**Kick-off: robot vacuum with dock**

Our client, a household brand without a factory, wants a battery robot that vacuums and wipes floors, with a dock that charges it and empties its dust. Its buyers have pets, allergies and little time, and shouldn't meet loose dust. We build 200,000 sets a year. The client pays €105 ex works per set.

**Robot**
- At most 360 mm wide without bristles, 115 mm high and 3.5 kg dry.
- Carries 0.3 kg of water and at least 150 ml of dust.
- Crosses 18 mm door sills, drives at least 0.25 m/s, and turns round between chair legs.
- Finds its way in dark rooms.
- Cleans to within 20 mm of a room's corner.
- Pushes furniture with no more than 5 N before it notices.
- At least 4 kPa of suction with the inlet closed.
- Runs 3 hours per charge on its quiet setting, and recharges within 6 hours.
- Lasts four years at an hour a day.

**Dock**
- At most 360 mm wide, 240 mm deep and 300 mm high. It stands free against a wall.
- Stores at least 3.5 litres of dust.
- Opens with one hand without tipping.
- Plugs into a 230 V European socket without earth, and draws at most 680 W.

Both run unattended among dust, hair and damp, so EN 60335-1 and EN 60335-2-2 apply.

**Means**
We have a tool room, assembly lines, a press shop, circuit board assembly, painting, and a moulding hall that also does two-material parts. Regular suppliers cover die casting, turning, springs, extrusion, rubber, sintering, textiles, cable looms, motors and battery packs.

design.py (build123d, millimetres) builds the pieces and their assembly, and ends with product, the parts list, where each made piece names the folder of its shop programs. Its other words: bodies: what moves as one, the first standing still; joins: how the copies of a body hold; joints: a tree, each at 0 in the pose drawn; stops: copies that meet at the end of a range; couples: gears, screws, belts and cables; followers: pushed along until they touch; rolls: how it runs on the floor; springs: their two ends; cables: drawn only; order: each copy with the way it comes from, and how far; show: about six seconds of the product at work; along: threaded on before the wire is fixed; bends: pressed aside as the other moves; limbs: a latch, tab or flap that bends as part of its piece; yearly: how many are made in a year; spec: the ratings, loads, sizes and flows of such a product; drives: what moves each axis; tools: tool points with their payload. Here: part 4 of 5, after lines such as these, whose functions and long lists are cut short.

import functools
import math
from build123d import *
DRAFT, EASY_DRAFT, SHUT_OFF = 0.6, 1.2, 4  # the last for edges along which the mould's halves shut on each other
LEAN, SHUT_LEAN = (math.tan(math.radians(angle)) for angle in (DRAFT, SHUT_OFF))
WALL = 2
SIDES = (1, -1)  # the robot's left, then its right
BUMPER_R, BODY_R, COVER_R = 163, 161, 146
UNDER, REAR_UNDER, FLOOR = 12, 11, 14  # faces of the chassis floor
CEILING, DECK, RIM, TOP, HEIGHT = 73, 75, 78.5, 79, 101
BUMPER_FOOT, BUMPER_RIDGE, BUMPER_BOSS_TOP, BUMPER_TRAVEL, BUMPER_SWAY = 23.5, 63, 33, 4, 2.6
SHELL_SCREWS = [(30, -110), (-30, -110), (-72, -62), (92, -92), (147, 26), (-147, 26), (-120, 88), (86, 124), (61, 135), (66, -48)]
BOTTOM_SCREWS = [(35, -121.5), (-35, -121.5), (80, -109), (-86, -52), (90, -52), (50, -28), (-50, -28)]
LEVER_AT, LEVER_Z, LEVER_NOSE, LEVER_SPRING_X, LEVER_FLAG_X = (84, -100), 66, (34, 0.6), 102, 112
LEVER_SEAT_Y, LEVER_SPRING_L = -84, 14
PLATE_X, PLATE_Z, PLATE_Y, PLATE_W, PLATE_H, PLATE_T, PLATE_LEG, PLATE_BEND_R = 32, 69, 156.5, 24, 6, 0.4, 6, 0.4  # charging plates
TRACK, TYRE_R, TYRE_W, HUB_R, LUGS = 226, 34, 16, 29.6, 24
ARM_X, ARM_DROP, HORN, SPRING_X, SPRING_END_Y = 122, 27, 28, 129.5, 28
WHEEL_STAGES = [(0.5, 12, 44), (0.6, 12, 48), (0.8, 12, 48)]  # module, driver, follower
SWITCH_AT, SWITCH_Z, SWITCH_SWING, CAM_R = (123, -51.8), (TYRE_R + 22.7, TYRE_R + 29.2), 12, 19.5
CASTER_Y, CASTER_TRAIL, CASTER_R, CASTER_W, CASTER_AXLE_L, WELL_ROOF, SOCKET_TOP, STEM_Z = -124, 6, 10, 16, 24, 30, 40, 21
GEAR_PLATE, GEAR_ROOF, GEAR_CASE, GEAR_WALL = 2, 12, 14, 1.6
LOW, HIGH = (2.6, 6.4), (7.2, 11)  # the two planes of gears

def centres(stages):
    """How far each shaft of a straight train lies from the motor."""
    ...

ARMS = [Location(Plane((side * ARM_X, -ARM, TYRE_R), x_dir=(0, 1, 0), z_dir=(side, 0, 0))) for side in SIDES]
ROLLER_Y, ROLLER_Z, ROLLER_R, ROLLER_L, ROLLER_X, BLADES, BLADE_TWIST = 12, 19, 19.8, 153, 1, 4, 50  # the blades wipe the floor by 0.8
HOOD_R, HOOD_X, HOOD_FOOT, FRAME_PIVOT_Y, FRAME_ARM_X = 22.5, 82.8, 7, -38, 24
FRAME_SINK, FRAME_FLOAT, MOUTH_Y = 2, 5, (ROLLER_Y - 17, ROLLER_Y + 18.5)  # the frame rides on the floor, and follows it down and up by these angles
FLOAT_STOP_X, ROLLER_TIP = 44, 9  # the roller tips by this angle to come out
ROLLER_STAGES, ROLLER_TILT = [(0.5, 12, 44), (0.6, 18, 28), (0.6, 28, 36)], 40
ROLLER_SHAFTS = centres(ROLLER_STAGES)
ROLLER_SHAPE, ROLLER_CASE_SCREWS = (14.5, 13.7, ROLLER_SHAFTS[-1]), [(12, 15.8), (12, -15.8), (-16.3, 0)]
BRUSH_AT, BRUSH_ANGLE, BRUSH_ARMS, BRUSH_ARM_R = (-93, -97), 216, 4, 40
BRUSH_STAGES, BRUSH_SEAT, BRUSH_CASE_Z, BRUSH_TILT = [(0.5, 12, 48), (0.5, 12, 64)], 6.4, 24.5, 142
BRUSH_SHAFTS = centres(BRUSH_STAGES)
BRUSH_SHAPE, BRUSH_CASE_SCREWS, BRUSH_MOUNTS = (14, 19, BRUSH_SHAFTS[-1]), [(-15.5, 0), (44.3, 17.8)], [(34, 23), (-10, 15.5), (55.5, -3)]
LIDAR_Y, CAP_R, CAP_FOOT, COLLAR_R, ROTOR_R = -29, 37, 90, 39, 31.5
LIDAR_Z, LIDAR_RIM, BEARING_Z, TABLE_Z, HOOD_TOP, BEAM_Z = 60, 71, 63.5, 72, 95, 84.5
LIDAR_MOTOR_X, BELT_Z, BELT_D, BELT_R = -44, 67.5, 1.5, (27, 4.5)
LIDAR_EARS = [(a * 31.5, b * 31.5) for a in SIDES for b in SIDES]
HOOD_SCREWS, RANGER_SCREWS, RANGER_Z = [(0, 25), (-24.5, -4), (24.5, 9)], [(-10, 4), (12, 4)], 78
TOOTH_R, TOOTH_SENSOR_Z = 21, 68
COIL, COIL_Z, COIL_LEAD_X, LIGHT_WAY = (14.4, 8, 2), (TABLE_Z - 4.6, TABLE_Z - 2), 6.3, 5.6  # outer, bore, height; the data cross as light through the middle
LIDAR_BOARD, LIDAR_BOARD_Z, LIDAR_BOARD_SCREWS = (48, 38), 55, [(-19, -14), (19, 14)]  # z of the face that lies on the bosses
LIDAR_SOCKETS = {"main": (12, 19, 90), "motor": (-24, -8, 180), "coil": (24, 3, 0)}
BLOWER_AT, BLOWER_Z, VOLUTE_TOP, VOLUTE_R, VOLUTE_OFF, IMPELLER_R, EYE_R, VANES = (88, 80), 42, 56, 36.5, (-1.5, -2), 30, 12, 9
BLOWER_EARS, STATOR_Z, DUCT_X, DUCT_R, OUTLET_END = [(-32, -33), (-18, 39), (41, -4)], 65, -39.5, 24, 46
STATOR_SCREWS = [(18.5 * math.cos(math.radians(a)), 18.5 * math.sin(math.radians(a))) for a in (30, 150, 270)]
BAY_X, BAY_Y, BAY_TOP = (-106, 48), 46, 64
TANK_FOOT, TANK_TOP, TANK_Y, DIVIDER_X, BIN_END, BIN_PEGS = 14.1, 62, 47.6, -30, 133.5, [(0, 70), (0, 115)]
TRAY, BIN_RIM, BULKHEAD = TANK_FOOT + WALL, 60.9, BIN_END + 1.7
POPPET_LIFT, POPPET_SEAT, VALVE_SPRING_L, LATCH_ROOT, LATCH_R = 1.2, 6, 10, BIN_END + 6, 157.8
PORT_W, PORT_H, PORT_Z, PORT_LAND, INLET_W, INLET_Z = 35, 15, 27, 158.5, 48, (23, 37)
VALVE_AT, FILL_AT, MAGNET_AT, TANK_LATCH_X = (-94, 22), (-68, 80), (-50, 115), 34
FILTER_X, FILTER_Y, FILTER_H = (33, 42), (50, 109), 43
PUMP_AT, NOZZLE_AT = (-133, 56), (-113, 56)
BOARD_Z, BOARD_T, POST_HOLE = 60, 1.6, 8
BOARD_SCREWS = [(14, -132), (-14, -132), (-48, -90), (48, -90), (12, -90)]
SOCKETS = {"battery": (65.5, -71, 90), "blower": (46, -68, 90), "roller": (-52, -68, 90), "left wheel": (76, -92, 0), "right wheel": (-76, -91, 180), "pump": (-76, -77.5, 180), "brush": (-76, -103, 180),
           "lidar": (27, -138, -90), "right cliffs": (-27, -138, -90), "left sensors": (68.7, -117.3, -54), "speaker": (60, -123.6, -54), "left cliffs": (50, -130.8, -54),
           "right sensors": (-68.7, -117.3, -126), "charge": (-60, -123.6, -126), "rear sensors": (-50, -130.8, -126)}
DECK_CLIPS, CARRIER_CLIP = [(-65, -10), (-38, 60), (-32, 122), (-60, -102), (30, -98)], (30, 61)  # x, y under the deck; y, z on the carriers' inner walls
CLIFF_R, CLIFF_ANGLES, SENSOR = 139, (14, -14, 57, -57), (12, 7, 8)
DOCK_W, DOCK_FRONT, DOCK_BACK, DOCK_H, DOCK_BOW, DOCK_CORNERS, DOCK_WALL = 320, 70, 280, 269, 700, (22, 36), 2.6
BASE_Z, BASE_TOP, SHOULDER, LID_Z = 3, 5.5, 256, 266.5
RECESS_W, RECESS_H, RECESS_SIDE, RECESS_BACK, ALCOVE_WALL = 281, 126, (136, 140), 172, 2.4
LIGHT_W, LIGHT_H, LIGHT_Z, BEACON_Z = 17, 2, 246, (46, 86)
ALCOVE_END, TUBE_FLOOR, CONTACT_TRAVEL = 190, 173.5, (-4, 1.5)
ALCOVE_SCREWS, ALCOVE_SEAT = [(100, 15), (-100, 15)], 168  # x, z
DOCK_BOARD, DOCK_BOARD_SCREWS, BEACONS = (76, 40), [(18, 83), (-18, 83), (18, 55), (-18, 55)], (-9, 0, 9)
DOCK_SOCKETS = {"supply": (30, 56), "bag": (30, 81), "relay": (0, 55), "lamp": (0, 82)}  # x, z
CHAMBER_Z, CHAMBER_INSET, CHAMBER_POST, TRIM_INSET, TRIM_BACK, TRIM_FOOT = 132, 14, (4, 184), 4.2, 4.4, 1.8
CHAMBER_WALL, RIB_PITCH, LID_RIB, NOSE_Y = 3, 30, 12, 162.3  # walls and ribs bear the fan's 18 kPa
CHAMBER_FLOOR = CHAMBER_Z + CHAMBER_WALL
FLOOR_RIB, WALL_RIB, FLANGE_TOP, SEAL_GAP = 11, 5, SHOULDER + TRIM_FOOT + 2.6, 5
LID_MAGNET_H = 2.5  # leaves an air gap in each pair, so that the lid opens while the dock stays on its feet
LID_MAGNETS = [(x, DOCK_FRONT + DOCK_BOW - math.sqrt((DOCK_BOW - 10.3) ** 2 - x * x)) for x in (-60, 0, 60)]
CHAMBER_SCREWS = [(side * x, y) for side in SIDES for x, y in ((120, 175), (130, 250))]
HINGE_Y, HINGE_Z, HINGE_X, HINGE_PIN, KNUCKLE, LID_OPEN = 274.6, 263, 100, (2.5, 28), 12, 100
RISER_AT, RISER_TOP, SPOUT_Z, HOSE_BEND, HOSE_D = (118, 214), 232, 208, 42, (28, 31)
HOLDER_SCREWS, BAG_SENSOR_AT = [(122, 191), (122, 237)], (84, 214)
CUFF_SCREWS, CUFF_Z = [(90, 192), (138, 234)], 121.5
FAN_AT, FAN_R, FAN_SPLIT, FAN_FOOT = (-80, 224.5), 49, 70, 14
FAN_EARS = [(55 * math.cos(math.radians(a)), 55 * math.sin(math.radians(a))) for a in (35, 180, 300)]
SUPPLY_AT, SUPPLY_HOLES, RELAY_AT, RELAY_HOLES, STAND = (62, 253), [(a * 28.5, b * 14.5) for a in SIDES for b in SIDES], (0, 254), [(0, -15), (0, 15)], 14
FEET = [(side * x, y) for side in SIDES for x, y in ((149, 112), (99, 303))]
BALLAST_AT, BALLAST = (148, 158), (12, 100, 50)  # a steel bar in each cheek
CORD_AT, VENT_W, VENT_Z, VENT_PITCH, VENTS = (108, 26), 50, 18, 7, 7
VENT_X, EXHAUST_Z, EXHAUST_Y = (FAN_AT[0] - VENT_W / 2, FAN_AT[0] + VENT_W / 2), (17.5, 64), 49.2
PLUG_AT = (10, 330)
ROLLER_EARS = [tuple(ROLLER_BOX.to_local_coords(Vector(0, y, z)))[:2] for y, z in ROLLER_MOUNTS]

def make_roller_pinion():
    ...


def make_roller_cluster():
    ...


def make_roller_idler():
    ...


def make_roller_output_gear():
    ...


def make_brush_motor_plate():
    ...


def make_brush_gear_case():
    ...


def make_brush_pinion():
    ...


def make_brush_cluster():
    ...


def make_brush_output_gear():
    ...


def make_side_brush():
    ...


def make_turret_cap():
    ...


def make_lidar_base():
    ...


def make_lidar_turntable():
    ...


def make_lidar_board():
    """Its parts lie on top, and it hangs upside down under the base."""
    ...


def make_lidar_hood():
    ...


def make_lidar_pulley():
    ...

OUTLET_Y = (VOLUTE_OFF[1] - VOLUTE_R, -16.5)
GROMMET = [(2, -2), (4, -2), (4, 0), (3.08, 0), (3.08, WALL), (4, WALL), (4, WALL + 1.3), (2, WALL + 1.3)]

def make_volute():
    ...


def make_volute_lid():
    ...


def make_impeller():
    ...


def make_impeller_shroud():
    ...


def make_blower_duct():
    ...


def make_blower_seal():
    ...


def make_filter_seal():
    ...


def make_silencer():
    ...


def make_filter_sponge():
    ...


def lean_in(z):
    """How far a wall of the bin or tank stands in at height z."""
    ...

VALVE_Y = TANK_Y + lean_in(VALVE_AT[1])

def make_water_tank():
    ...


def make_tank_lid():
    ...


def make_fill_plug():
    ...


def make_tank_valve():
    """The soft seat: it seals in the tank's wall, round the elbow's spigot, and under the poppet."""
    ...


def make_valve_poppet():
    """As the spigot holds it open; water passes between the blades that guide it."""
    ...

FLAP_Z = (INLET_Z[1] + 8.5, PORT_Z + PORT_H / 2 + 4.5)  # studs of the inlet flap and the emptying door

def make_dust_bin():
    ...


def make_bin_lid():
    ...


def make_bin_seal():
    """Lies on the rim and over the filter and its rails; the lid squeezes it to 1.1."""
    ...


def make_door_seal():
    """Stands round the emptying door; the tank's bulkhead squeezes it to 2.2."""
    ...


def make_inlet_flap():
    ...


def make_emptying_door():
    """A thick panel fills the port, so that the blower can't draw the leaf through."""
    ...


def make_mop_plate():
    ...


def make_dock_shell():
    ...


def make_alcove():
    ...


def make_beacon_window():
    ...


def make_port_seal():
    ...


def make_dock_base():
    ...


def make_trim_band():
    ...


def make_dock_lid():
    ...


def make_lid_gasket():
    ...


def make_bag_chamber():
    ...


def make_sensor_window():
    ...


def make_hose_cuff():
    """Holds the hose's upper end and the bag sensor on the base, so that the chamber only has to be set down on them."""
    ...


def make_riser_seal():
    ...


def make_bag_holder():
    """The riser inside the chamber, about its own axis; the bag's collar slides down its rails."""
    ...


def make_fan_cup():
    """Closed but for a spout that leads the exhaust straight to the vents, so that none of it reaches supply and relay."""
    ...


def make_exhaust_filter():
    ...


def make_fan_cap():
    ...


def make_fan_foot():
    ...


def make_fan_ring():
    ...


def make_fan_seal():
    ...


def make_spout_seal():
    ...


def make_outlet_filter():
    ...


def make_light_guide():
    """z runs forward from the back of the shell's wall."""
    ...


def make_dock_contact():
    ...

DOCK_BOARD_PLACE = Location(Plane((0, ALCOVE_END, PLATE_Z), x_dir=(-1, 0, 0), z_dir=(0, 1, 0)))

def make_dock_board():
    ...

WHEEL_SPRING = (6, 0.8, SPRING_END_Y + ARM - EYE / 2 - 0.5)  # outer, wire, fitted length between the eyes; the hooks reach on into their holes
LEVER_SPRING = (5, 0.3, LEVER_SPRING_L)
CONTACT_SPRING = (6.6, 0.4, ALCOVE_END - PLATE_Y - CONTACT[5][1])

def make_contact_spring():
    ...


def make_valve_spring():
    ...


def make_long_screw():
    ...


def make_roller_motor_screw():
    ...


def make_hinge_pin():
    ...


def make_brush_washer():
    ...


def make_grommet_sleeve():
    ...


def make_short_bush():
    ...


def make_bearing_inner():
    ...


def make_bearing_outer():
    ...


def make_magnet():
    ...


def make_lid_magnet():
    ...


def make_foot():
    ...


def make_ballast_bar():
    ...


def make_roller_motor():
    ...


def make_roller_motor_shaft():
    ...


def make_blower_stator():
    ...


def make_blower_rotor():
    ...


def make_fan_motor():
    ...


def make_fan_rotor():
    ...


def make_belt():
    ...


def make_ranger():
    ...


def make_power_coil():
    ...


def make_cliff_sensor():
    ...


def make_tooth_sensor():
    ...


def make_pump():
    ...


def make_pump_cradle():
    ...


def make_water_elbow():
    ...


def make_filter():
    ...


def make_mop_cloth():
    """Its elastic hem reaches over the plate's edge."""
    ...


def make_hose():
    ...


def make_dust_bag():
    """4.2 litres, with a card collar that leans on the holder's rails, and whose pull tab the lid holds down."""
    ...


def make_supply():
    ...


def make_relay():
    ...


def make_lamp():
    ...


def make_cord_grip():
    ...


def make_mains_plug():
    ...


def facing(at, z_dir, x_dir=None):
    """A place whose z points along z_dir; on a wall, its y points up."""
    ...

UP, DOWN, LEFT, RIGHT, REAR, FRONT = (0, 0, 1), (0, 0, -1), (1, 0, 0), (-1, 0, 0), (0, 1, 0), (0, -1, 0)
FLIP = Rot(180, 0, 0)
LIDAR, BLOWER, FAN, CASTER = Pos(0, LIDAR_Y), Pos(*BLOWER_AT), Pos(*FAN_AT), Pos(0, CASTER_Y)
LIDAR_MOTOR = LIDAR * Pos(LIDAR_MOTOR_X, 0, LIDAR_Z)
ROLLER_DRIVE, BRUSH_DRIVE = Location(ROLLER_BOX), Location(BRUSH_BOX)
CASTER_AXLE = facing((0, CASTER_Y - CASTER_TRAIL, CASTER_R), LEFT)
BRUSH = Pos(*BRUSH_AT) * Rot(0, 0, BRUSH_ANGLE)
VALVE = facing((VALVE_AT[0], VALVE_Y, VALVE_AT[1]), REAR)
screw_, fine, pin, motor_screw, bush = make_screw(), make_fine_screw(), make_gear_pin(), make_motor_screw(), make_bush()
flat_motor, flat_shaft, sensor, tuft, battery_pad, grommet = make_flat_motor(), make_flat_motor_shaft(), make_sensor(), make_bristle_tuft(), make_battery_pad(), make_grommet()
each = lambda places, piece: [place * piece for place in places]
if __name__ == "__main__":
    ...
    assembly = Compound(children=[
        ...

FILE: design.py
        *[ROLLER_DRIVE * Pos(x, y) * FLIP * fine for x, y in ROLLER_CASE_SCREWS],  # Roller case screw
        *[ROLLER_DRIVE * Pos(x, y, GEAR_PLATE) * fine for x, y in ROLLER_EARS],  # Roller drive screw
        ROLLER_DRIVE * make_roller_motor(),  # Roller motor-1
        ROLLER_DRIVE * make_roller_motor_shaft(),  # Roller motor shaft-1
        *each([ROLLER_DRIVE * Pos(0, side * 8, GEAR_PLATE) for side in SIDES], make_roller_motor_screw()),  # Roller motor screw
        ROLLER_DRIVE * make_roller_pinion(),  # Roller pinion-1
        *[ROLLER_DRIVE * Pos(x, 0) * pin for x in ROLLER_SHAFTS[:2]],  # Roller gear pin
        ROLLER_DRIVE * Pos(ROLLER_SHAFTS[0], 0) * make_roller_cluster(),  # Roller cluster-1
        ROLLER_DRIVE * Pos(ROLLER_SHAFTS[1], 0) * make_roller_idler(),  # Roller idler-1
        ROLLER_DRIVE * Pos(ROLLER_SHAFTS[2], 0) * make_roller_output_gear(),  # Roller output gear-1
        ROLLER_DRIVE * Pos(ROLLER_SHAFTS[2], 0, 0.5) * make_short_bush(),  # Roller bush-1
        BRUSH_DRIVE * make_brush_motor_plate(),  # Brush motor plate-1
        BRUSH_DRIVE * make_brush_gear_case(),  # Brush gear case-1
        *[BRUSH_DRIVE * Pos(x, y) * FLIP * fine for x, y in BRUSH_CASE_SCREWS],  # Brush case screw
        *[BRUSH_DRIVE * Pos(x, y) * FLIP * fine for x, y in BRUSH_MOUNTS],  # Brush drive screw
        BRUSH_DRIVE * flat_motor,  # Brush motor-1
        BRUSH_DRIVE * flat_shaft,  # Brush motor shaft-1
        *[BRUSH_DRIVE * Pos(0, side * 8.5, GEAR_PLATE) * motor_screw for side in SIDES],  # Brush motor screw
        BRUSH_DRIVE * make_brush_pinion(),  # Brush pinion-1
        BRUSH_DRIVE * Pos(BRUSH_SHAFTS[0], 0) * pin,  # Brush gear pin-1
        BRUSH_DRIVE * Pos(BRUSH_SHAFTS[0], 0) * make_brush_cluster(),  # Brush cluster-1
        BRUSH_DRIVE * Pos(BRUSH_SHAFTS[1], 0) * make_brush_output_gear(),  # Brush output gear-1
        BRUSH * make_side_brush(),  # Side brush-1
        BRUSH * Pos(0, 0, BRUSH_SEAT - 0.5) * make_brush_washer(),  # Brush washer-1
        BRUSH * Pos(0, 0, BRUSH_SEAT - 0.5) * FLIP * fine,  # Brush screw-1
        *[BRUSH * Rot(0, 0, k * 360 / BRUSH_ARMS) * tuft for k in range(BRUSH_ARMS)],  # Bristle tuft
        LIDAR * make_turret_cap(),  # Turret cap-1
        LIDAR * make_lidar_base(),  # Lidar base-1
        *[LIDAR * Pos(x, y, LIDAR_Z) * FLIP * screw_ for x, y in LIDAR_EARS],  # Lidar screw
        LIDAR_MOTOR * flat_motor,  # Lidar motor-1
        LIDAR_MOTOR * flat_shaft,  # Lidar motor shaft-1
        *[LIDAR_MOTOR * Pos(0, side * 8.5, WALL) * motor_screw for side in SIDES],  # Lidar motor screw
        LIDAR * Pos(LIDAR_MOTOR_X, 0) * make_lidar_pulley(),  # Lidar pulley-1
        LIDAR * Pos(0, 0, BELT_Z) * Rot(0, 0, 180) * make_belt(),  # Lidar belt-1
        LIDAR * Pos(0, 0, BEARING_Z) * make_bearing_inner(),  # Lidar bearing inner-1
        LIDAR * Pos(0, 0, BEARING_Z) * make_bearing_outer(),  # Lidar bearing outer-1
        *each([LIDAR * Pos(0, 0, z) for z in COIL_Z], make_power_coil()),  # Power coil
        LIDAR * Pos(0, 0, LIDAR_BOARD_Z) * FLIP * make_lidar_board(),  # Lidar board-1
        *[LIDAR * Pos(x, y, LIDAR_BOARD_Z - BOARD_T) * FLIP * fine for x, y in LIDAR_BOARD_SCREWS],  # Lidar board screw
        LIDAR * make_lidar_turntable(),  # Lidar turntable-1
        LIDAR * Pos(0, -TOOTH_R, TOOTH_SENSOR_Z) * make_tooth_sensor(),  # Tooth sensor-1
        LIDAR * make_ranger(),  # Ranging unit-1
        *[LIDAR * Pos(x, y, RANGER_Z + WALL) * fine for x, y in RANGER_SCREWS],  # Ranger screw
        LIDAR * make_lidar_hood(),  # Lidar hood-1
        *[LIDAR * Pos(x, y, HOOD_TOP) * fine for x, y in HOOD_SCREWS],  # Hood screw
        BLOWER * make_blower_duct(),  # Blower duct-1
        BLOWER * Pos(0, 0, BLOWER_Z - 2) * make_blower_seal(),  # Blower seal-1
        BLOWER * facing((DUCT_X + 0.12, 0, 28.5), RIGHT) * Rot(DRAFT, 0, 0) * make_filter_seal(),  # Filter seal-1
        BLOWER * make_volute(),  # Volute-1
        BLOWER * make_volute_lid(),  # Volute lid-1
        BLOWER * make_impeller(),  # Impeller-1
        BLOWER * make_impeller_shroud(),  # Impeller shroud-1
        BLOWER * make_blower_stator(),  # Blower stator-1
        BLOWER * make_blower_rotor(),  # Blower rotor-1
        *[BLOWER * Pos(x, y, STATOR_Z + 1.6) * fine for x, y in STATOR_SCREWS],  # Stator screw
        *[BLOWER * Pos(x, y, BLOWER_Z) * grommet for x, y in BLOWER_EARS],  # Grommet
        *each([BLOWER * Pos(x, y, BLOWER_Z + GROMMET[0][1]) for x, y in BLOWER_EARS], make_grommet_sleeve()),  # Grommet sleeve
        *each([BLOWER * Pos(x, y, BLOWER_Z + GROMMET[-1][1]) for x, y in BLOWER_EARS], make_long_screw()),  # Blower screw
        BLOWER * Pos(OUTLET_END - 3, sum(OUTLET_Y) / 2, CEILING - 6) * make_silencer(),  # Silencer-1
        Location() * make_water_tank(),  # Water tank-1
        Location() * make_tank_lid(),  # Tank lid-1
        Pos(*FILL_AT, TANK_TOP + WALL) * make_fill_plug(),  # Fill plug-1
        Pos(*MAGNET_AT, TANK_TOP + WALL - 3) * make_magnet(),  # Magnet-1
        VALVE * make_tank_valve(),  # Tank valve-1
        VALVE * make_valve_poppet(),  # Valve poppet-1
        VALVE * Pos(0, 0, POPPET_SEAT + POPPET_LIFT + 1.2) * make_valve_spring(),  # Valve spring-1
        Pos(VALVE_AT[0], BAY_Y, VALVE_AT[1]) * make_water_elbow(),  # Water elbow-1
        Pos(*PUMP_AT, FLOOR) * make_pump_cradle(),  # Pump cradle-1
        Pos(*PUMP_AT, FLOOR + 2) * make_pump(),  # Pump-1
        Location() * make_dust_bin(),  # Dust bin-1
        Location() * make_bin_lid(),  # Bin lid-1
        Pos(0, 0, TANK_TOP - 1.5) * make_bin_seal(),  # Bin seal-1
        facing((0, BIN_END - lean_in(TRAY), TRAY), REAR) * Rot(DRAFT, 0, 0) * make_door_seal(),  # Door seal-1
        facing((0, TANK_Y + 1.8 + lean_in(FLAP_Z[0]), FLAP_Z[0]), REAR) * Rot(-DRAFT, 0, 0) * make_inlet_flap(),  # Inlet flap-1
        facing((0, BIN_END - lean_in(FLAP_Z[1]), FLAP_Z[1]), REAR) * Rot(DRAFT, 0, 0) * make_emptying_door(),  # Emptying door-1
        facing((FILTER_X[0], sum(FILTER_Y) / 2, BIN_RIM - FILTER_H / 2), LEFT) * make_filter(),  # Filter-1
        facing((FILTER_X[0], sum(FILTER_Y) / 2, BIN_RIM - FILTER_H / 2), RIGHT) * make_filter_sponge(),  # Filter sponge-1
        Location() * make_mop_plate(),  # Mop plate-1
        Location() * make_mop_cloth(),  # Mop cloth-1
        Location() * make_dock_base(),  # Dock base-1
        *each([Pos(x, y, BASE_Z) for x, y in FEET], make_foot()),  # Foot
        *each([Pos(side * BALLAST_AT[0], BALLAST_AT[1], BASE_TOP) for side in SIDES], make_ballast_bar()),  # Ballast bar
        Location() * make_dock_shell(),  # Dock shell-1
        Location() * make_alcove(),  # Alcove-1
        *[facing((x, ALCOVE_SEAT + 2.5, z), REAR) * screw_ for x, z in ALCOVE_SCREWS],  # Alcove screw
        Location() * make_beacon_window(),  # Beacon window-1
        facing((0, NOSE_Y, PORT_Z), FRONT) * make_port_seal(),  # Port seal-1
        *each([facing((side * PLATE_X, PLATE_Y, PLATE_Z), REAR) for side in SIDES], make_dock_contact()),  # Dock contact
        *each([facing((side * PLATE_X, ALCOVE_END, PLATE_Z), FRONT) for side in SIDES], make_contact_spring()),  # Contact spring
        DOCK_BOARD_PLACE * make_dock_board(),  # Dock board-1
        *[facing((x, ALCOVE_END + BOARD_T, z), REAR) * screw_ for x, z in DOCK_BOARD_SCREWS],  # Dock board screw
        Location() * make_hose(),  # Hose-1
        Location() * make_hose_cuff(),  # Hose cuff-1
        *[Pos(x, y, CUFF_Z + WALL) * screw_ for x, y in CUFF_SCREWS],  # Cuff screw
        Pos(*RISER_AT, CHAMBER_Z - 7) * make_riser_seal(),  # Riser seal-1
        Pos(*SUPPLY_AT, STAND) * make_supply(),  # Power supply-1
        *[Pos(*SUPPLY_AT) * Pos(x, y, STAND + 1.6) * screw_ for x, y in SUPPLY_HOLES],  # Supply screw
        Pos(*RELAY_AT, STAND) * make_relay(),  # Fan relay-1
        *[Pos(*RELAY_AT) * Pos(x, y, STAND + 2) * screw_ for x, y in RELAY_HOLES],  # Relay screw
        FAN * make_fan_cup(),  # Fan cup-1
        FAN * facing((0, EXHAUST_Y - 4, sum(EXHAUST_Z) / 2), REAR) * make_exhaust_filter(),  # Exhaust filter-1
        FAN * make_fan_foot(),  # Fan foot-1
        FAN * make_fan_motor(),  # Fan motor-1
        FAN * make_fan_rotor(),  # Fan rotor-1
        FAN * make_fan_ring(),  # Fan ring-1
        FAN * make_fan_cap(),  # Fan cap-1
        *each([FAN * Pos(x, y, FAN_SPLIT + 2 * WALL) for x, y in FAN_EARS], make_long_screw()),  # Fan screw
        FAN * Pos(0, 0, CHAMBER_Z - 7) * make_fan_seal(),  # Fan seal-1
        Location() * make_trim_band(),  # Trim band-1
        Location() * make_bag_chamber(),  # Bag chamber-1
        *[Pos(x, y, CHAMBER_FLOOR) * screw_ for x, y in CHAMBER_SCREWS],  # Chamber screw
        FAN * Pos(0, 0, CHAMBER_FLOOR) * make_outlet_filter(),  # Outlet filter-1
        Pos(*RISER_AT) * make_bag_holder(),  # Bag holder-1
        Pos(*RISER_AT) * facing((LEAN * (SPOUT_Z - CHAMBER_FLOOR) - 17.4, 0, SPOUT_Z), RIGHT) * Rot(-DRAFT, 0, 0) * make_spout_seal(),  # Spout seal-1
        *[Pos(x, y, CHAMBER_FLOOR + WALL) * screw_ for x, y in HOLDER_SCREWS],  # Holder screw
        Pos(*BAG_SENSOR_AT, CUFF_Z + WALL + SENSOR[2]) * Rot(0, 0, 90) * FLIP * make_cliff_sensor(),  # Bag sensor-1
        Pos(*BAG_SENSOR_AT, CHAMBER_FLOOR) * make_sensor_window(),  # Sensor window-1
        Location() * make_dust_bag(),  # Dust bag-1
        Location() * make_dock_lid(),  # Dock lid-1
        Pos(0, 0, LID_Z - 3) * make_lid_gasket(),  # Lid gasket-1
        *each([Pos(x, y, z) for z in (LID_Z - LID_MAGNET_H, FLANGE_TOP) for x, y in LID_MAGNETS], make_lid_magnet()),  # Lid magnet
        *each([facing((side * (HINGE_X - HINGE_PIN[1] / 2), HINGE_Y, HINGE_Z), (side, 0, 0)) for side in SIDES], make_hinge_pin()),  # Hinge pin

        facing((0, DOCK_FRONT + 5, LIGHT_Z), FRONT) * make_light_guide(),  # Light guide-1
        facing((0, DOCK_FRONT + 5 + WALL, LIGHT_Z), FRONT) * make_lamp(),  # Status lamp-1
        facing((CORD_AT[0], DOCK_BACK - 0.14, CORD_AT[1]), REAR) * make_cord_grip(),  # Cord grip-1
        Pos(*PLUG_AT) * make_mains_plug(),  # Mains plug-1
    ])


# ---- Product
BLACK, CHARCOAL = "#1b1b1d plastic", "#36373a plastic"
GEAR_WHITE, GEAR_IVORY = "white plastic", "#e6dfc8 plastic"
MADE = {
    ("ABS", CHARCOAL): ["Top cover", "Button strip", "Bumper", "Bumper strip", "Turret cap"],
    ("ABS", BLACK): ["Wheel motor plate", "Left wheel carrier", "Right wheel carrier", "Wheel hub", "Roller frame", "Roller cover",
                     "Pivot clamp", "Roller motor plate", "Bellows frame", "Blower duct", "Mop plate", "Bag holder"],
    ("ABS", "#2c2c31 plastic"): ["Water tank", "Tank lid"],
    ("ABS", "clear"): ["Dust bin", "Bin lid"],
    ("ABS", "#8e8e94 paint"): ["Trim band"],
    ("ABS V0", CHARCOAL): ["Chassis", "Top shell", "Dock shell", "Dock lid"],
    ("ABS V0", BLACK): ["Bottom cover", "Dock base", "Alcove", "Bag chamber", "Hose cuff"],
    ("PC-ABS", BLACK): ["Lidar base", "Lidar turntable", "Lidar hood"],
    ("PC-ABS", GEAR_WHITE): ["Volute", "Volute lid", "Impeller", "Impeller shroud"],
    ("PC", "#050506 plastic"): ["Bumper window", "Beacon window"],
    ("PC", "#7ec3e8 plastic"): ["Light guide"],
    ("PC", "clear"): ["Sensor window"],
    ("acetal (POM)", GEAR_WHITE): ["Bumper lever", "Wheel first cluster", "Wheel output gear", "Roller cluster", "Roller output gear", "Roller end cap", "Brush cluster", "Lidar pulley", "Valve poppet"],
    ("PA6", GEAR_IVORY): ["Wheel pinion", "Wheel second cluster", "Roller pinion", "Roller idler", "Brush pinion", "Brush output gear"],
    ("PA6", BLACK): ["Caster fork", "Caster wheel", "Left wheel case", "Right wheel case", "Roller gear case", "Roller core", "Roller socket", "Roller stub"],
    ("acetal (POM)", BLACK): ["Brush motor plate", "Brush gear case", "Bumper guide"],
    ("PP V0", "grey plastic"): ["Fan cup", "Fan cap"],
    ("TPE", "black rubber"): ["Tyre", "Side brush"],
    ("TPE", "#55585e rubber"): ["Roller blades"],
    ("silicone", "grey rubber"): ["Bellows", "Fill plug", "Tank valve", "Inlet flap", "Emptying door", "Pump cradle"],
    ("rubber EPDM", "black rubber"): ["Scraper", "Fan foot", "Fan ring"],
    ("foam", "dark grey foam"): ["Battery pad", "Blower seal", "Filter seal", "Silencer", "Filter sponge", "Fan seal", "Outlet filter", "Lid gasket", "Bin seal", "Door seal", "Port seal", "Spout seal",
                                 "Riser seal", "Exhaust filter"],
    ("felt", "white felt"): ["Felt washer"],
    ("stainless spring steel 301", "stainless steel"): ["Leaf spring"],
    ("spring steel", "zinc steel"): ["Wheel spring", "Lever spring"],
    ("spring steel", "nickel"): ["Contact spring"],
    ("stainless steel 304", "stainless steel"): ["Valve spring"],
    ("brass C260", "nickel"): ["Charging plate", "Dock contact"],
    ("cold-heading steel C10C", "zinc steel"): ["Caster stem"],
    ("FR4", "green"): ["Main board", "Lidar board", "Dock board"],
}
STANDARD = {
    "TAPPING 2.9x9.5": ["Shell screw", "Hub screw", "Carrier screw", "Clamp screw", "Lidar screw", "Alcove screw", "Dock board screw", "Supply screw", "Relay screw", "Chamber screw", "Holder screw", "Cuff screw"],
    "TAPPING 2.9x13": ["Blower screw", "Fan screw"],
    "TAPPING 2.9x6.5": ["Lever screw"],
    "TAPPING 2.2x6.5": ["Bottom screw", "Board screw", "Brush screw", "Strip screw", "Leaf screw", "Wheel case screw", "Roller case screw", "Roller drive screw", "Brush case screw", "Brush drive screw", "Hood screw", "Ranger screw", "Stator screw",
                        "Guide screw", "Lidar board screw"],
    "ISO7045 M2x4": ["Wheel motor screw", "Brush motor screw", "Lidar motor screw"],  # with a locking patch
    "ISO7045 M2.5x5": ["Roller motor screw"],  # with a locking patch
    "ISO2338 2x14": ["Wheel gear pin", "Roller gear pin", "Brush gear pin"],
    "ISO7089 M2.5": ["Brush washer"],
    "ISO7089 M3": ["Lever washer"],
    "BEARING 6804": ["Lidar bearing inner", "Lidar bearing outer"],
    "MAGNET 6x3": ["Magnet"],
    f"MAGNET 6x{LID_MAGNET_H}": ["Lid magnet"],  # N35
    "FOOT 10x3": ["Foot"],
}


def unit(name, material, finish, grams, **more):
    return {"bought": name, "material": material, "finish": finish, "grams": grams, **more}


def motor(piece, name, grams, shaft_grams, spread, d, pitch):
    threads = [{"male": False, "d": d, "pitch": pitch, "from": [0, side * spread, 0], "to": [0, side * spread, -4]} for side in SIDES]
    return {piece: unit(name, "steel", "zinc steel", grams, threads=threads), f"{piece} shaft": unit(name, "steel", "steel", shaft_grams)}


FLAT_MOTOR = "brushed DC motor 300, 6 V, 5000 rpm, with knurled shaft"
BLOWER_MOTOR = "outer-rotor brushless motor with driver board, two ball bearings and knurled shaft, 14.4 V, 30 W, 30000 rpm"
FAN_MOTOR = "vacuum cleaner motor with fan, 230 V, 650 W, double insulated, with thermal cut-out"
DROP_SWITCH = "subminiature microswitch 12.8 x 6.5 x 5.8 with simulated roller lever, 1 A 125 V"
UNITS = {
    **motor("Wheel motor", "brushed DC motor 370, 12 V, 6000 rpm, with knurled shaft, magnet disc and Hall encoder", 56, 2.5, 8.5, 2, 0.4),
    **motor("Roller motor", "brushed DC motor 385, 12 V, 9500 rpm, with knurled shaft", 75, 0.4, 8, 2.5, 0.45),
    **motor("Brush motor", FLAT_MOTOR, 21, 0.3, 8.5, 2, 0.4),
    **motor("Lidar motor", FLAT_MOTOR, 21, 0.3, 8.5, 2, 0.4),
    "Blower stator": unit(BLOWER_MOTOR, "steel", "green", 32),
    "Blower rotor": unit(BLOWER_MOTOR, "steel", "steel", 18),
    "Fan motor": unit(FAN_MOTOR, "steel", "zinc steel", 720),
    "Fan rotor": unit(FAN_MOTOR, "steel", "aluminium", 70),
    "Drop switch": unit(DROP_SWITCH, "pbt", "black plastic", 0.5),
    "Drop switch lever": unit(DROP_SWITCH, "stainless steel", "stainless steel", 0.1),
    "Hinge pin": unit("half-length grooved pin ISO 8745 2.5 x 28", "steel", "zinc steel", 1.1),
    "Caster axle": unit("centre-grooved pin ISO 8742 3 x 24", "steel", "zinc steel", 1.3),
    "Caster push nut": unit("push-on shaft clip 4 mm", "spring steel", "zinc steel", 0.2),
    "Grommet sleeve": unit("brass spacer sleeve 4 x 3.1 x 5.3", "brass", "brass", 0.2),
    "Cable clip": unit("self-adhesive flat cable clip 16 mm", "nylon", "white plastic", 0.4),
    "Battery plug": unit("Micro-Fit 3.0 panel-mount connector pair, 5 ways, two for each pole, 10 A", "nylon", "black plastic", 2),
    "Tooth sensor": unit("slotted light barrier 3 mm, 5.5 x 2.6 x 4.8", "PC", "black plastic", 0.1),
    "Wheel bush": unit("sintered bronze bush 8 x 12 x 8", "sintered bronze", "bronze", 3.3),
    "Roller bush": unit("sintered bronze bush 12 x 16 x 6", "sintered bronze", "bronze", 3.5),
    "Lidar belt": unit("round drive belt 1.5 mm, endless, 190 long", "polyurethane", "black rubber", 0.4, flexible=True),
    "Ranging unit": unit("laser triangulation ranging module for a turning head, 785 nm class 1, 5 V 1 W, with rectifier for its coil, infrared data LED and an input for the tooth sensor", "PC", "black plastic", 22),
    "Power coil": unit("wireless power coil 10 uH on a ferrite ring 14.4 x 8 x 2", "ferrite", "copper", 1.3),
    "Battery": unit("lithium-ion pack 4S2P 18650, 14.4 V 5200 mAh, with protection board and thermistor", "PVC", "blue plastic", 390),
    "Speaker": unit("small loudspeaker 28 x 5, 8 ohm, 1 W", "steel", "zinc steel", 6),
    "Pump": unit("micro diaphragm water pump 5 V 0.6 W", "PP", "white plastic", 18),
    "Water elbow": unit("barbed elbow with flange and mounting peg, for 2 mm tube", "PC", "white plastic", 0.4),
    "Grommet": unit("rubber mounting grommet, bore 4, hole 6, panel 2", "rubber", "black rubber", 0.2),
    "Cliff sensor": unit("infrared reflection sensor module 3.3 V", "PC", "black plastic", 1.2),
    "Infrared sensor": unit("infrared emitter and receiver module 3.3 V", "PC", "black plastic", 1.2),
    "Tank sensor": unit("Hall switch module 3.3 V", "PC", "black plastic", 1),
    "Bag sensor": unit("infrared proximity switch module 5 V", "PC", "black plastic", 1.2),
    "Light barrier": unit("slotted light barrier 4 mm, 3.3 V", "PC", "black plastic", 0.5),
    "Bristle tuft": unit("tuft of nylon bristles 0.15 mm", "nylon", "black plastic", 0.3, flexible=True),
    "Filter": unit("pleated HEPA filter with mesh in a frame, 59 x 43 x 9", "PP", "white paper", 8),
    "Mop cloth": unit("half-moon microfibre mop cloth with elastic hem", "fabric", "grey fabric", 24),
    "Dust bag": unit("nonwoven dust bag 4.2 l with self-closing card collar", "fabric", "white fabric", 32),
    "Hose": unit("flexible suction hose 28 mm", "TPE", "grey rubber", 45, flexible=True),
    "Power supply": unit("open frame power supply 230 V to 20 V, 1.5 A, 30 W, class II, with fuse", "FR4", "green", 55),
    "Fan relay": unit("solid state relay 230 V 10 A, 5 V input, with fuse", "pbt", "black plastic", 25),
    "Status lamp": unit("blue LED lamp board 5 V 20 mA", "FR4", "white", 0.5),
    "Cord grip": unit("snap-in cord grip, hole 12, round cord 6.2", "nylon", "black plastic", 1),
    "Ballast bar": unit("zinc-plated flat steel bar 50 x 12, 100 long", "steel", "zinc steel", 471),
    "Mains plug": unit("moulded mains plug CEE 7/17 on a cord 2 x 0.75 mm2", "PVC", "black plastic", 40),
}
PIECES = {name: {"folder": name.lower().replace(" ", "_"), "material": material, "finish": finish} for (material, finish), names in MADE.items() for name in names}
PIECES |= {name: {"bought": size} for size, names in STANDARD.items() for name in names} | UNITS
PIECES["Leaf spring"]["flexible"] = True


def one(*names, n=1):
    return [f"{name}-{n}" for name in names]


def many(name, count, batch=1):
    """The copies of a piece, or one batch of them."""
    return [f"{name}-{k + 1}" for k in range(count * (batch - 1), count * batch)]


def put(copies, way=UP, travel=40):
    return {"put": [copies] if isinstance(copies, str) else copies, "from": list(way), "travel": travel}


def group(name, first, *steps):
    return {"group": name, "steps": [{"put": [first] if isinstance(first, str) else first}, *steps]}


def hinge(name, on, at, axis, **more):
    return {"name": name, "type": "hinge", "on": on, "moves": name, "at": [round(v, 3) for v in at], "axis": list(axis), **more}


def train(place, axis, on, stages, shafts, meshes):
    """Hinges and couples of a gear train; shafts and meshes run from the motor to the output."""
    joints = [hinge(name, on, (place * Pos(x, 0, LOW[1])).position, axis) for name, x in zip(shafts, [0, *centres(stages)])]
    couples = [{"follows": fast, "drive": slow, "ratio": -b / a, "between": pair} for fast, slow, (_, a, b), pair in zip(shafts, shafts[1:], stages, meshes)]
    return joints[::-1], couples[::-1]


BODIES = {
    "chassis": ["Chassis-1"],
    "bumper": one("Bumper", "Bumper window", "Bumper strip") + many("Strip screw", 8) + many("Bumper guide", 2) + many("Guide screw", 2),
    "caster swivel": one("Caster fork", "Caster stem", "Caster push nut"),
    "caster roll": one("Caster wheel", "Caster axle"),
    "roller frame": one("Roller frame", "Roller cover", "Scraper", "Roller end cap", "Felt washer", "Roller motor plate", "Roller gear case", "Roller motor", "Roller bush")
    + many("Roller case screw", 3) + many("Roller drive screw", 2) + many("Roller motor screw", 2) + many("Roller gear pin", 2),
    "roller": one("Roller core", "Roller blades", "Roller socket", "Roller stub", "Roller output gear"),
    "roller idler": one("Roller idler"),
    "roller cluster": one("Roller cluster"),
    "roller motor": one("Roller motor shaft", "Roller pinion"),
    "side brush": one("Side brush", "Brush output gear", "Brush washer", "Brush screw") + many("Bristle tuft", BRUSH_ARMS),
    "brush cluster": one("Brush cluster"),
    "brush motor": one("Brush motor shaft", "Brush pinion"),
    "lidar": one("Lidar turntable", "Lidar bearing outer", "Ranging unit", "Tooth sensor", "Lidar hood") + many("Hood screw", 3) + many("Ranger screw", 2) + ["Power coil-2"],
    "lidar motor": one("Lidar motor shaft", "Lidar pulley"),
    "blower": one("Blower rotor", "Impeller", "Impeller shroud"),
    "tank": one("Water tank", "Tank lid", "Fill plug", "Magnet", "Tank valve", "Valve spring", "Dust bin", "Bin lid", "Bin seal", "Door seal", "Inlet flap", "Emptying door", "Filter", "Filter sponge"),
    "poppet": one("Valve poppet"),
    "dock": one("Dock base", "Dock shell", "Alcove", "Beacon window", "Port seal", "Spout seal", "Dock board", "Hose", "Power supply", "Fan relay", "Fan cup", "Fan foot", "Fan motor", "Fan ring", "Fan cap", "Fan seal",
                "Trim band", "Bag chamber", "Outlet filter", "Bag holder", "Bag sensor", "Dust bag", "Light guide", "Status lamp", "Cord grip", "Mains plug", "Hose cuff", "Riser seal", "Sensor window", "Exhaust filter")
    + many("Foot", 4) + many("Ballast bar", 2) + many("Alcove screw", 2) + many("Contact spring", 2) + many("Dock board screw", 4) + many("Supply screw", 4) + many("Relay screw", 2) + many("Fan screw", 3)
    + many("Chamber screw", 4) + many("Holder screw", 2) + many("Cuff screw", 2) + many("Lid magnet", 3, 2),
    "dock fan": one("Fan rotor"),
    "dock lid": one("Dock lid", "Lid gasket") + many("Hinge pin", 2) + many("Lid magnet", 3),
}
JOINS = [[f"{a}-1", f"{b}-1", how] for how, pairs in {
    "press": [("Caster stem", "Caster fork"), ("Caster axle", "Caster wheel"), ("Roller pinion", "Roller motor shaft"), ("Roller bush", "Roller motor plate"), ("Brush pinion", "Brush motor shaft"),
              ("Brush gear pin", "Brush motor plate"), ("Lidar pulley", "Lidar motor shaft"), ("Impeller", "Blower rotor"), ("Pump cradle", "Chassis"), ("Pump", "Pump cradle"), ("Hose", "Alcove"),
              ("Hose", "Hose cuff"), ("Outlet filter", "Bag chamber"), ("Exhaust filter", "Fan cup"),
              # These are soft, and also have a bead, lip or head behind the wall
              ("Tank valve", "Water tank"), ("Inlet flap", "Dust bin"), ("Emptying door", "Dust bin"),
              # The bellows' other end is stretched over the roller's throat
              ("Bellows", "Bellows frame")],
    "clamp": [("Caster push nut", "Caster stem")],
    # Each of these lies in its seat, and the piece over it then shuts it in
    "rests": [("Dust bin", "Water tank"), ("Filter", "Dust bin"), ("Filter sponge", "Dust bin"), ("Blower duct", "Chassis"), ("Bellows frame", "Chassis"), ("Button strip", "Top shell"), ("Battery pad", "Bottom cover"),
              ("Fan foot", "Fan cup"), ("Fan motor", "Fan foot"), ("Fan ring", "Fan motor"), ("Dust bag", "Bag holder")],
    "snap": [("Fill plug", "Tank lid"), ("Top cover", "Top shell"), ("Roller cover", "Roller frame"), ("Bin lid", "Dust bin"), ("Mop plate", "Chassis"), ("Battery plug", "Chassis"), ("Cord grip", "Dock shell")],
    "weld": [("Volute lid", "Volute"), ("Impeller shroud", "Impeller"), ("Tank lid", "Water tank"), ("Roller socket", "Roller core"), ("Roller stub", "Roller core")],
    "glue": [("Bumper window", "Bumper"), ("Beacon window", "Alcove"), ("Scraper", "Roller cover"), ("Power coil", "Lidar base"), ("Lidar bearing inner", "Lidar base"), ("Lidar bearing outer", "Lidar turntable"),
             ("Tooth sensor", "Lidar turntable"), ("Blower seal", "Blower duct"), ("Filter seal", "Blower duct"), ("Silencer", "Top shell"), ("Speaker", "Chassis"), ("Water elbow", "Chassis"),
             ("Tank sensor", "Top shell"), ("Magnet", "Tank lid"), ("Bin seal", "Bin lid"), ("Door seal", "Dust bin"), ("Port seal", "Alcove"), ("Spout seal", "Bag holder"), ("Fan seal", "Bag chamber"),
             ("Bag sensor", "Hose cuff"), ("Sensor window", "Bag chamber"), ("Riser seal", "Bag chamber"),
             ("Lid gasket", "Dock lid"), ("Light guide", "Dock shell"), ("Status lamp", "Light guide")],
}.items() for a, b in pairs]
JOINS += [[copy, host, how] for copies, host, how in [
    (many("Cliff sensor", 4), "Chassis-1", "glue"), (many("Infrared sensor", 4) + many("Light barrier", 2) + many("Charging plate", 2) + many("Cable clip", len(DECK_CLIPS)), "Top shell-1", "glue"),
    (many("Battery pad", 4), "Battery-1", "glue"), (many("Roller gear pin", 2), "Roller motor plate-1", "press"), (many("Bristle tuft", BRUSH_ARMS), "Side brush-1", "overmould"),
    (["Roller blades-1"], "Roller core-1", "overmould"), (["Power coil-2"], "Lidar turntable-1", "glue"), (many("Grommet", 3), "Volute-1", "press"), (many("Foot", 4), "Dock base-1", "glue"), (many("Ballast bar", 2), "Dock base-1", "glue"),
    (many("Hinge pin", 2), "Dock lid-1", "press"), (many("Lid magnet", 3), "Dock lid-1", "glue"), (many("Lid magnet", 3, 2), "Bag chamber-1", "glue")] for copy in copies]
JOINS += [[sleeve_, grommet_, "press"] for sleeve_, grommet_ in zip(many("Grommet sleeve", 3), many("Grommet", 3))]

LATCH_PRESS = 4.6
roller_joints, roller_couples = train(ROLLER_DRIVE, LEFT, "roller frame", ROLLER_STAGES, ["roller motor", "roller cluster", "roller idler", "roller"],
                                      [one("Roller pinion", "Roller cluster"), one("Roller cluster", "Roller idler"), one("Roller idler", "Roller output gear")])
brush_joints, brush_couples = train(BRUSH_DRIVE, UP, "chassis", BRUSH_STAGES, ["brush motor", "brush cluster", "side brush"], [one("Brush pinion", "Brush cluster"), one("Brush cluster", "Brush output gear")])
JOINTS = [
    {"name": "bumper", "type": "slide", "on": "chassis", "moves": "bumper", "at": [0, -BODY_R, 45], "axis": list(REAR), "range": [0, BUMPER_TRAVEL]},
    hinge("caster swivel", "chassis", (0, CASTER_Y, WELL_ROOF), UP),
    hinge("caster roll", "caster swivel", CASTER_AXLE.position, LEFT),
    hinge("roller frame", "chassis", (0, FRAME_PIVOT_Y, ROLLER_Z), LEFT, range=[-FRAME_SINK, FRAME_FLOAT], lifted=True, holds_by="load"),
    *roller_joints, *brush_joints,
    hinge("lidar", "chassis", (0, LIDAR_Y, BELT_Z), UP),
    hinge("lidar motor", "chassis", (LIDAR_MOTOR_X, LIDAR_Y, BELT_Z), UP),
    hinge("blower", "chassis", (*BLOWER_AT, VOLUTE_TOP), UP),
    {"name": "tank", "type": "slide", "on": "chassis", "moves": "tank", "at": [DIVIDER_X, BLOWER_AT[1], TRAY], "axis": list(REAR), "range": [0, 125], "comes_out": True,
     "after": {"tank latch": LATCH_PRESS}, "holds_by": one("Tank lid", "Top shell")},
    {"name": "poppet", "type": "slide", "on": "tank", "moves": "poppet", "at": [VALVE_AT[0], VALVE_Y + POPPET_SEAT, VALVE_AT[1]], "axis": list(REAR), "range": [-POPPET_LIFT, 1]},
    # Nothing joins robot and dock: each stands on the floor, and it is the robot that drives off
    {"name": "dock", "type": "slide", "on": "chassis", "moves": "dock", "at": [0, RECESS_BACK, PORT_Z], "axis": list(REAR), "range": [0, 2000], "loose": True},
    hinge("dock fan", "dock", (*FAN_AT, FAN_SPLIT), UP),
    hinge("dock lid", "dock", (0, HINGE_Y, HINGE_Z), RIGHT, range=[0, LID_OPEN], holds_by="hand"),  # three pairs of magnets keep it shut and its weight keeps it open
]
COUPLES = [*roller_couples, *brush_couples, {"follows": "lidar motor", "drive": "lidar", "between": one("Lidar pulley", "Lidar turntable"), "belt": "Lidar belt-1"}]
STOPS = [{"joint": joint, "at": at, "between": one(*pair)} for joint, at, pair in [
    ("bumper", 0, ("Bumper guide", "Chassis")), ("bumper", BUMPER_TRAVEL, ("Bumper guide", "Chassis")), ("roller frame", -FRAME_SINK, ("Roller frame", "Chassis")),
    ("roller frame", FRAME_FLOAT, ("Roller frame", "Top shell")), ("tank", 0, ("Water tank", "Chassis")), ("poppet", -POPPET_LIFT, ("Valve poppet", "Tank valve")), ("poppet", 1, ("Valve poppet", "Water tank")),
    ("dock lid", 0, ("Dock lid", "Bag chamber")), ("dock lid", LID_OPEN, ("Dock lid", "Dock shell"))]]
# Torques at the joints: the motors' rated torques, and those at stall or at the drivers' current limit, times ratio and efficiency.
DRIVES = [
    {"joint": "roller", "by": one("Roller motor", "Roller motor shaft"), "rated": 0.045, "peak": 0.2, "speed": 7200},
    {"joint": "side brush", "by": one("Brush motor", "Brush motor shaft"), "rated": 0.008, "peak": 0.035, "speed": 900},
    {"joint": "lidar", "by": one("Lidar motor", "Lidar motor shaft"), "rated": 0.0025, "peak": 0.011, "speed": 1980},
    {"joint": "blower", "by": one("Blower stator", "Blower rotor"), "rated": 0.008, "peak": 0.02, "speed": 180000},
    {"joint": "dock fan", "by": one("Fan motor", "Fan rotor"), "rated": 0.12, "peak": 0.4, "speed": 180000},
]
VALVE_SPRING_Y = VALVE_Y + POPPET_SEAT + POPPET_LIFT + 1.2
SPRINGS = [{"copy": "Valve spring-1", "from": ["poppet", [VALVE_AT[0], VALVE_SPRING_Y, VALVE_AT[1]]], "to": ["tank", [VALVE_AT[0], VALVE_SPRING_Y + VALVE_SPRING_L, VALVE_AT[1]]]}]
FOLLOWERS, WHEEL_STEPS = [{"joint": "poppet", "between": one("Valve poppet", "Water elbow"), "toward": -1}], []
for n, (hand, side, arm) in enumerate(zip(("left", "right"), SIDES, ARMS), 1):
    case, carrier, out, inward = f"{hand.title()} wheel case-1", f"{hand.title()} wheel carrier-1", (side, 0, 0), (-side, 0, 0)
    plate, wheel_motor, shaft, wheel_pinion, first, second, output, wheel_bush, hub, tyre, hub_screw, lever, contact, switch = one(
        "Wheel motor plate", "Wheel motor", "Wheel motor shaft", "Wheel pinion", "Wheel first cluster", "Wheel second cluster", "Wheel output gear", "Wheel bush", "Wheel hub", "Tyre", "Hub screw",
        "Bumper lever", "Dock contact", "Drop switch lever", n=n)
    pins, case_screws, motor_screws = many("Wheel gear pin", 2, n), many("Wheel case screw", 3, n), many("Wheel motor screw", 2, n)
    wall_clip = f"Cable clip-{len(DECK_CLIPS) + n}"
    shafts = [f"{hand} {name}" for name in ("motor", "first cluster", "second cluster", "wheel")]
    BODIES |= {f"{hand} arm": [plate, case, wheel_motor, wheel_bush, *pins, *case_screws, *motor_screws], **dict(zip(shafts, ([shaft, wheel_pinion], [first], [second], [output, hub, tyre, hub_screw]))),
               f"{hand} lever": [lever], f"{hand} contact": [contact], f"{hand} switch": [switch]}
    JOINS += [[wheel_pinion, shaft, "press"], [wheel_bush, plate, "press"], [tyre, hub, "overmould"], [f"Drop switch-{n}", carrier, "snap"], [wall_clip, carrier, "glue"], *([pin_, plate, "press"] for pin_ in pins)]
    joints, couples = train(arm, LEFT, f"{hand} arm", WHEEL_STAGES, shafts, [[wheel_pinion, first], [first, second], [second, output]])
    JOINTS += [hinge(f"{hand} arm", "chassis", arm.position, RIGHT, range=[0, ARM_DROP], lifted=True, holds_by="load"), *joints,
               hinge(f"{hand} lever", "chassis", (side * LEVER_AT[0], LEVER_AT[1], LEVER_Z + 1.5), (0, 0, side), range=[0, 7]),
               {"name": f"{hand} contact", "type": "slide", "on": "dock", "moves": f"{hand} contact", "at": [side * PLATE_X, TUBE_FLOOR, PLATE_Z], "axis": list(REAR), "range": list(CONTACT_TRAVEL)},
               hinge(f"{hand} switch", "chassis", (side * SWITCH_AT[0], SWITCH_AT[1] + 5, SWITCH_Z[0] - 0.2), LEFT, range=[0, SWITCH_SWING])]
    COUPLES += couples
    STOPS += [{"joint": f"{hand} arm", "at": at, "between": [case, carrier]} for at in (0, ARM_DROP)]
    STOPS += [{"joint": f"{hand} contact", "at": at, "between": [contact, stop]} for at, stop in zip(CONTACT_TRAVEL, one("Alcove", "Dock board"))]
    FOLLOWERS += [{"joint": f"{hand} lever", "between": [lever, "Bumper-1"], "toward": -1}, {"joint": f"{hand} contact", "between": [contact, f"Charging plate-{n}"], "toward": -1},
                  {"joint": f"{hand} switch", "between": [switch, plate], "toward": 1}]
    DRIVES.append({"joint": f"{hand} wheel", "by": [wheel_motor, shaft], "rated": 0.15, "peak": 0.6, "speed": 510})
    SPRINGS += [{"copy": f"{name}-{n}", "from": [fixed, [side * x, y, z]], "to": [f"{hand} {moved}", [side * x, y - length, z]]} for name, fixed, moved, x, y, z, length in [
        ("Wheel spring", "chassis", "arm", SPRING_X, SPRING_END_Y, TYRE_R + HORN, WHEEL_SPRING[2]), ("Lever spring", "chassis", "lever", LEVER_SPRING_X, LEVER_SEAT_Y, LEVER_Z + 1.5, LEVER_SPRING[2]),
        ("Contact spring", "dock", "contact", PLATE_X, ALCOVE_END, PLATE_Z, CONTACT_SPRING[2])]]
    WHEEL_STEPS += [
        group(f"{hand} wheel", hub, {"put": [tyre], "in_place": "poured"}),
        group(f"{hand} arm", plate, put(wheel_bush, out), put([wheel_motor, shaft], inward, 50), put(motor_screws, out), put(wheel_pinion, out), put(pins, out), put(first, out), put(output, out),
              put(second, out), put(case, out), put(case_screws, inward), put(f"@{hand} wheel", inward), put(hub_screw, inward)),
        group(f"{hand} carrier", carrier, put(one("Drop switch", "Drop switch lever", n=n), DOWN), put(wall_clip, inward)),
        put(f"@{hand} arm", UP, 80), put(f"@{hand} carrier", UP, 60), put(many("Carrier screw", 3, n), UP, 50), put(f"Wheel spring-{n}")]

ORDER = [
    {"put": ["Chassis-1"]},
    group("caster", "Caster fork-1", put("Caster stem-1", DOWN, 50), put("Caster wheel-1", DOWN), put("Caster axle-1", LEFT)),
    put("@caster", DOWN), put("Caster push nut-1"), put("Battery plug-1", DOWN), put(many("Cliff sensor", 4) + one("Speaker", "Pump cradle", "Water elbow"), UP, 60), put("Pump-1", UP, 60), put("Leaf spring-1"), put("Leaf screw-1"),
    group("brush drive", "Brush motor plate-1", put(one("Brush motor", "Brush motor shaft")), put(many("Brush motor screw", 2), DOWN), put(one("Brush pinion", "Brush gear pin"), DOWN), put("Brush cluster-1", DOWN),
          put("Brush output gear-1", DOWN), put("Brush gear case-1", DOWN), put(many("Brush case screw", 2))),
    put("@brush drive", UP, 70), put(many("Brush drive screw", 3)),
    *WHEEL_STEPS,
    group("roller", "Roller core-1", {"put": ["Roller blades-1"], "in_place": "poured"}, put("Roller socket-1", LEFT), put("Roller stub-1", RIGHT), put("Felt washer-1", RIGHT), put("Roller end cap-1", RIGHT)),
    group("roller drive", "Roller motor plate-1", put("Roller bush-1", LEFT), put(one("Roller motor", "Roller motor shaft"), RIGHT), put(many("Roller motor screw", 2), LEFT),
          put(["Roller pinion-1", *many("Roller gear pin", 2)], LEFT), put("Roller cluster-1", LEFT), put("Roller output gear-1", LEFT), put("Roller idler-1", LEFT), put("Roller gear case-1", LEFT),
          put(many("Roller case screw", 3), RIGHT)),
    group("roller module", "Roller frame-1", put("@roller drive", LEFT, 60), put(many("Roller drive screw", 2), LEFT), put("Bellows-1", REAR), put("Bellows frame-1", REAR)),
    put("@roller module", UP, 80), put("Pivot clamp-1", UP, 60), put(many("Clamp screw", 2), UP, 60),
    group("duct", "Blower duct-1", put("Blower seal-1"), put("Filter seal-1", RIGHT)),
    group("impeller", "Impeller-1", put("Impeller shroud-1", DOWN)),
    group("blower", "Volute lid-1", put(one("Blower stator", "Blower rotor")), put(many("Stator screw", 3)), put("@impeller", DOWN), put("Volute-1", DOWN), put(many("Grommet", 3), DOWN), put(many("Grommet sleeve", 3))),
    put("@duct", UP, 70), put("@blower"), put(many("Blower screw", 3)), put("Main board-1"), put(many("Board screw", len(BOARD_SCREWS))),
    group("lidar rotor", "Lidar turntable-1", put(["Power coil-2", "Tooth sensor-1"], DOWN), put("Ranging unit-1"), put(many("Ranger screw", 2)), put("Lidar hood-1"), put(many("Hood screw", 3))),
    group("lidar", "Lidar base-1", put(one("Lidar motor", "Lidar motor shaft"), DOWN), put(many("Lidar motor screw", 2)), put(one("Lidar pulley", "Power coil")), put(one("Lidar bearing inner", "Lidar bearing outer")),
          put("Lidar board-1", DOWN), put(many("Lidar board screw", 2), DOWN), put("@lidar rotor"), {"put": ["Lidar belt-1"], "in_place": "wound"}),
    group("shell", "Top shell-1", put("Turret cap-1", DOWN), put("@lidar", DOWN, 60), put(many("Lidar screw", 4), DOWN), put(many("Infrared sensor", 4) + many("Light barrier", 2) + one("Tank sensor", "Silencer") + many("Cable clip", len(DECK_CLIPS)), DOWN, 70),
          put(many("Bumper lever", 2), DOWN), put(many("Lever washer", 2), DOWN), put(many("Lever screw", 2), DOWN), {"put": many("Lever spring", 2), "from": list(DOWN), "travel": 20},
          put(many("Charging plate", 2), REAR), put("Button strip-1"), put("Top cover-1")),
    put("@shell", UP, 90), put(many("Shell screw", len(SHELL_SCREWS)), DOWN, 60),
    group("bumper", "Bumper-1", put("Bumper window-1", FRONT, 170), put("Bumper strip-1", DOWN), put(many("Strip screw", 8), DOWN)),
    put("@bumper", FRONT, 180), put(many("Bumper guide", 2), DOWN), put(many("Guide screw", 2), DOWN),
    group("battery", "Battery-1", put(many("Battery pad", 2), DOWN), put(many("Battery pad", 2, 2))),
    put("@battery", DOWN, 60), put("Bottom cover-1", DOWN), put(many("Bottom screw", len(BOTTOM_SCREWS)), DOWN),
    group("roller cover", "Roller cover-1", put("Scraper-1", DOWN)),
    group("side brush", "Side brush-1", {"put": many("Bristle tuft", BRUSH_ARMS), "in_place": "poured"}),
    {"put": ["@roller"], "turn": {"at": [ROLLER_X + ROLLER_L / 2 + 0.5, ROLLER_Y, ROLLER_Z - 5], "axis": list(REAR), "angle": -ROLLER_TIP}, "path": [[-4.3, 0, -0.7], [0, 0, -50]]},
    put("@roller cover", DOWN), put("@side brush", DOWN), put("Brush washer-1", DOWN), put("Brush screw-1", DOWN),
    group("bin lid", "Bin lid-1", put("Bin seal-1", DOWN)),
    group("poppet", "Valve poppet-1", put("Valve spring-1", REAR)),
    group("bin", "Dust bin-1", {"put": ["Inlet flap-1"], "path": [[0, 4, 0], [0, 0, 50]]}, put(one("Emptying door", "Door seal"), REAR), put("Filter-1", UP, 50), put("Filter sponge-1", UP, 50), put("@bin lid")),
    group("tank", "Water tank-1", put("@poppet", UP, 50), put("Tank valve-1", FRONT), put("Tank lid-1"), put(one("Fill plug", "Magnet")), put("@bin", UP, 60)),
    group("mop", "Mop plate-1", put("Mop cloth-1", DOWN)),
    put("@tank", REAR, 130), put("@mop", DOWN),
    group("hose", "Hose cuff-1", put("Bag sensor-1"), put("Hose-1", DOWN, 20)),
    group("alcove", "Alcove-1", put(one("Beacon window", "Port seal"), FRONT, 110), put(many("Dock contact", 2), REAR), put(many("Contact spring", 2), REAR), put("Dock board-1", REAR), put(many("Dock board screw", 4), REAR),
          put("@hose", REAR)),
    group("dock shell", "Dock shell-1", put("Light guide-1", REAR, 20), put("Status lamp-1", REAR, 20)),
    group("chamber", "Bag chamber-1", put(one("Fan seal", "Riser seal"), DOWN), put("Sensor window-1", UP, 140), put(many("Lid magnet", 3, 2))),
    group("fan cup", "Fan cup-1", put("Exhaust filter-1", REAR)),
    group("bag holder", "Bag holder-1", put("Spout seal-1", RIGHT)),
    group("dock lid", "Dock lid-1", put(["Lid gasket-1", *many("Lid magnet", 3)], DOWN)),
    group("dock", "Dock base-1", put(many("Foot", 4), DOWN), put(many("Ballast bar", 2)), put(one("Power supply", "Fan relay")), put(many("Supply screw", 4) + many("Relay screw", 2)), put("@alcove", UP, 140), put(many("Alcove screw", 2), REAR, 20),
          put(many("Cuff screw", 2)), put("@fan cup", UP, 130), put("Fan foot-1", UP, 70), put(one("Fan motor", "Fan rotor"), UP, 120), put("Fan ring-1"), put("Fan cap-1", UP, 70), put(many("Fan screw", 3), UP, 70),
          put("@dock shell", UP, 140), put("Cord grip-1", REAR), put("Mains plug-1", REAR), put("Trim band-1"), put("@chamber", UP, 160), put(many("Chamber screw", 4), UP, 150),
          put("Outlet filter-1", UP, 140), put("@bag holder", UP, 140), put(many("Holder screw", 2), UP, 150), put("Dust bag-1", UP, 140), put("@dock lid"), put("Hinge pin-1", LEFT, 80), put("Hinge pin-2", RIGHT, 80)),
    put("@dock", REAR, 120),
]


def cable(d, colour, start, *points):
    """A lead through points on the body named last; each end is a point and the way the lead runs there."""
    body, stops = "chassis", []
    for point in (start, *points):
        if isinstance(point, str):
            body = point
        else:
            stops.append((body, *point) if len(point) == 2 else (body, point, None))
    through = []
    for k, (body, at, way) in enumerate(stops):
        way = Vector(way) if way else (Vector(stops[k + 1][1]) - Vector(at)).normalized() + (Vector(at) - Vector(stops[k - 1][1])).normalized()
        through.append([body, [round(v, 2) for v in at], [round(v, 3) for v in way.normalized()]])
    return {"d": d, "finish": f"{colour} rubber", "through": through}


def loom(d, colours, *path):
    """Several cores side by side along one path, level wherever the path allows."""
    across, rows, colours = Vector(REAR), [], colours.split()
    for body, at, way in cable(d, colours[0], *path)["through"]:
        level = Vector(way).cross(Vector(UP))
        if level.length < 0.3:
            level = across - Vector(way) * across.dot(Vector(way))
        across = level.normalized() * (1 if level.dot(across) >= 0 else -1)
        rows.append((body, Vector(at), way, across))
    return [{"d": d, "finish": f"{colour} rubber", "through": [[body, [round(v, 2) for v in at + side * d * (k - (len(colours) - 1) / 2)], way] for body, at, way, side in rows]} for k, colour in enumerate(colours)]


def socket(name):
    """Where a lead leaves its plug on the main board."""
    x, y, angle = SOCKETS[name]
    way = Vector(1, 0).rotate(Axis.Z, angle)
    return tuple(Vector(x, y, BOARD_Z + BOARD_T + 2) - way), tuple(way)


def front_socket(name, side):
    """A lead of the top shell leaves its plug in a loop, which a hand reaches through the open front, and turns back over the board."""
    at, way = map(Vector, socket(name))
    along = Vector(UP).cross(way) * side
    spot = lambda out, aside, z: tuple(Vector(at.X, at.Y, z) + way * out + along * aside)
    return socket(name), (spot(8, 1, 57), DOWN), (spot(7, 6, 47), tuple(along)), (spot(6, 11, 60), UP), (spot(-2, 11, 69.5), tuple(-way))


def lidar_socket(name):
    x, y, angle = LIDAR_SOCKETS[name]
    way = Vector(1, 0).rotate(Axis.Z, -angle)
    return tuple(Vector(x, LIDAR_Y - y, LIDAR_BOARD_Z - BOARD_T - 2) - way), tuple(way)


def dock_socket(name):
    x, z = DOCK_SOCKETS[name]
    return (x, ALCOVE_END + BOARD_T + 2, z), REAR


def fan_lead(side):
    """Up through the fan cup's floor to the motor."""
    return [((FAN_AT[0] + x, FAN_AT[1] + 2 * side, z), UP) for x, z in ((32, FAN_FOOT), (32, FAN_FOOT + 3), (28, 27))]
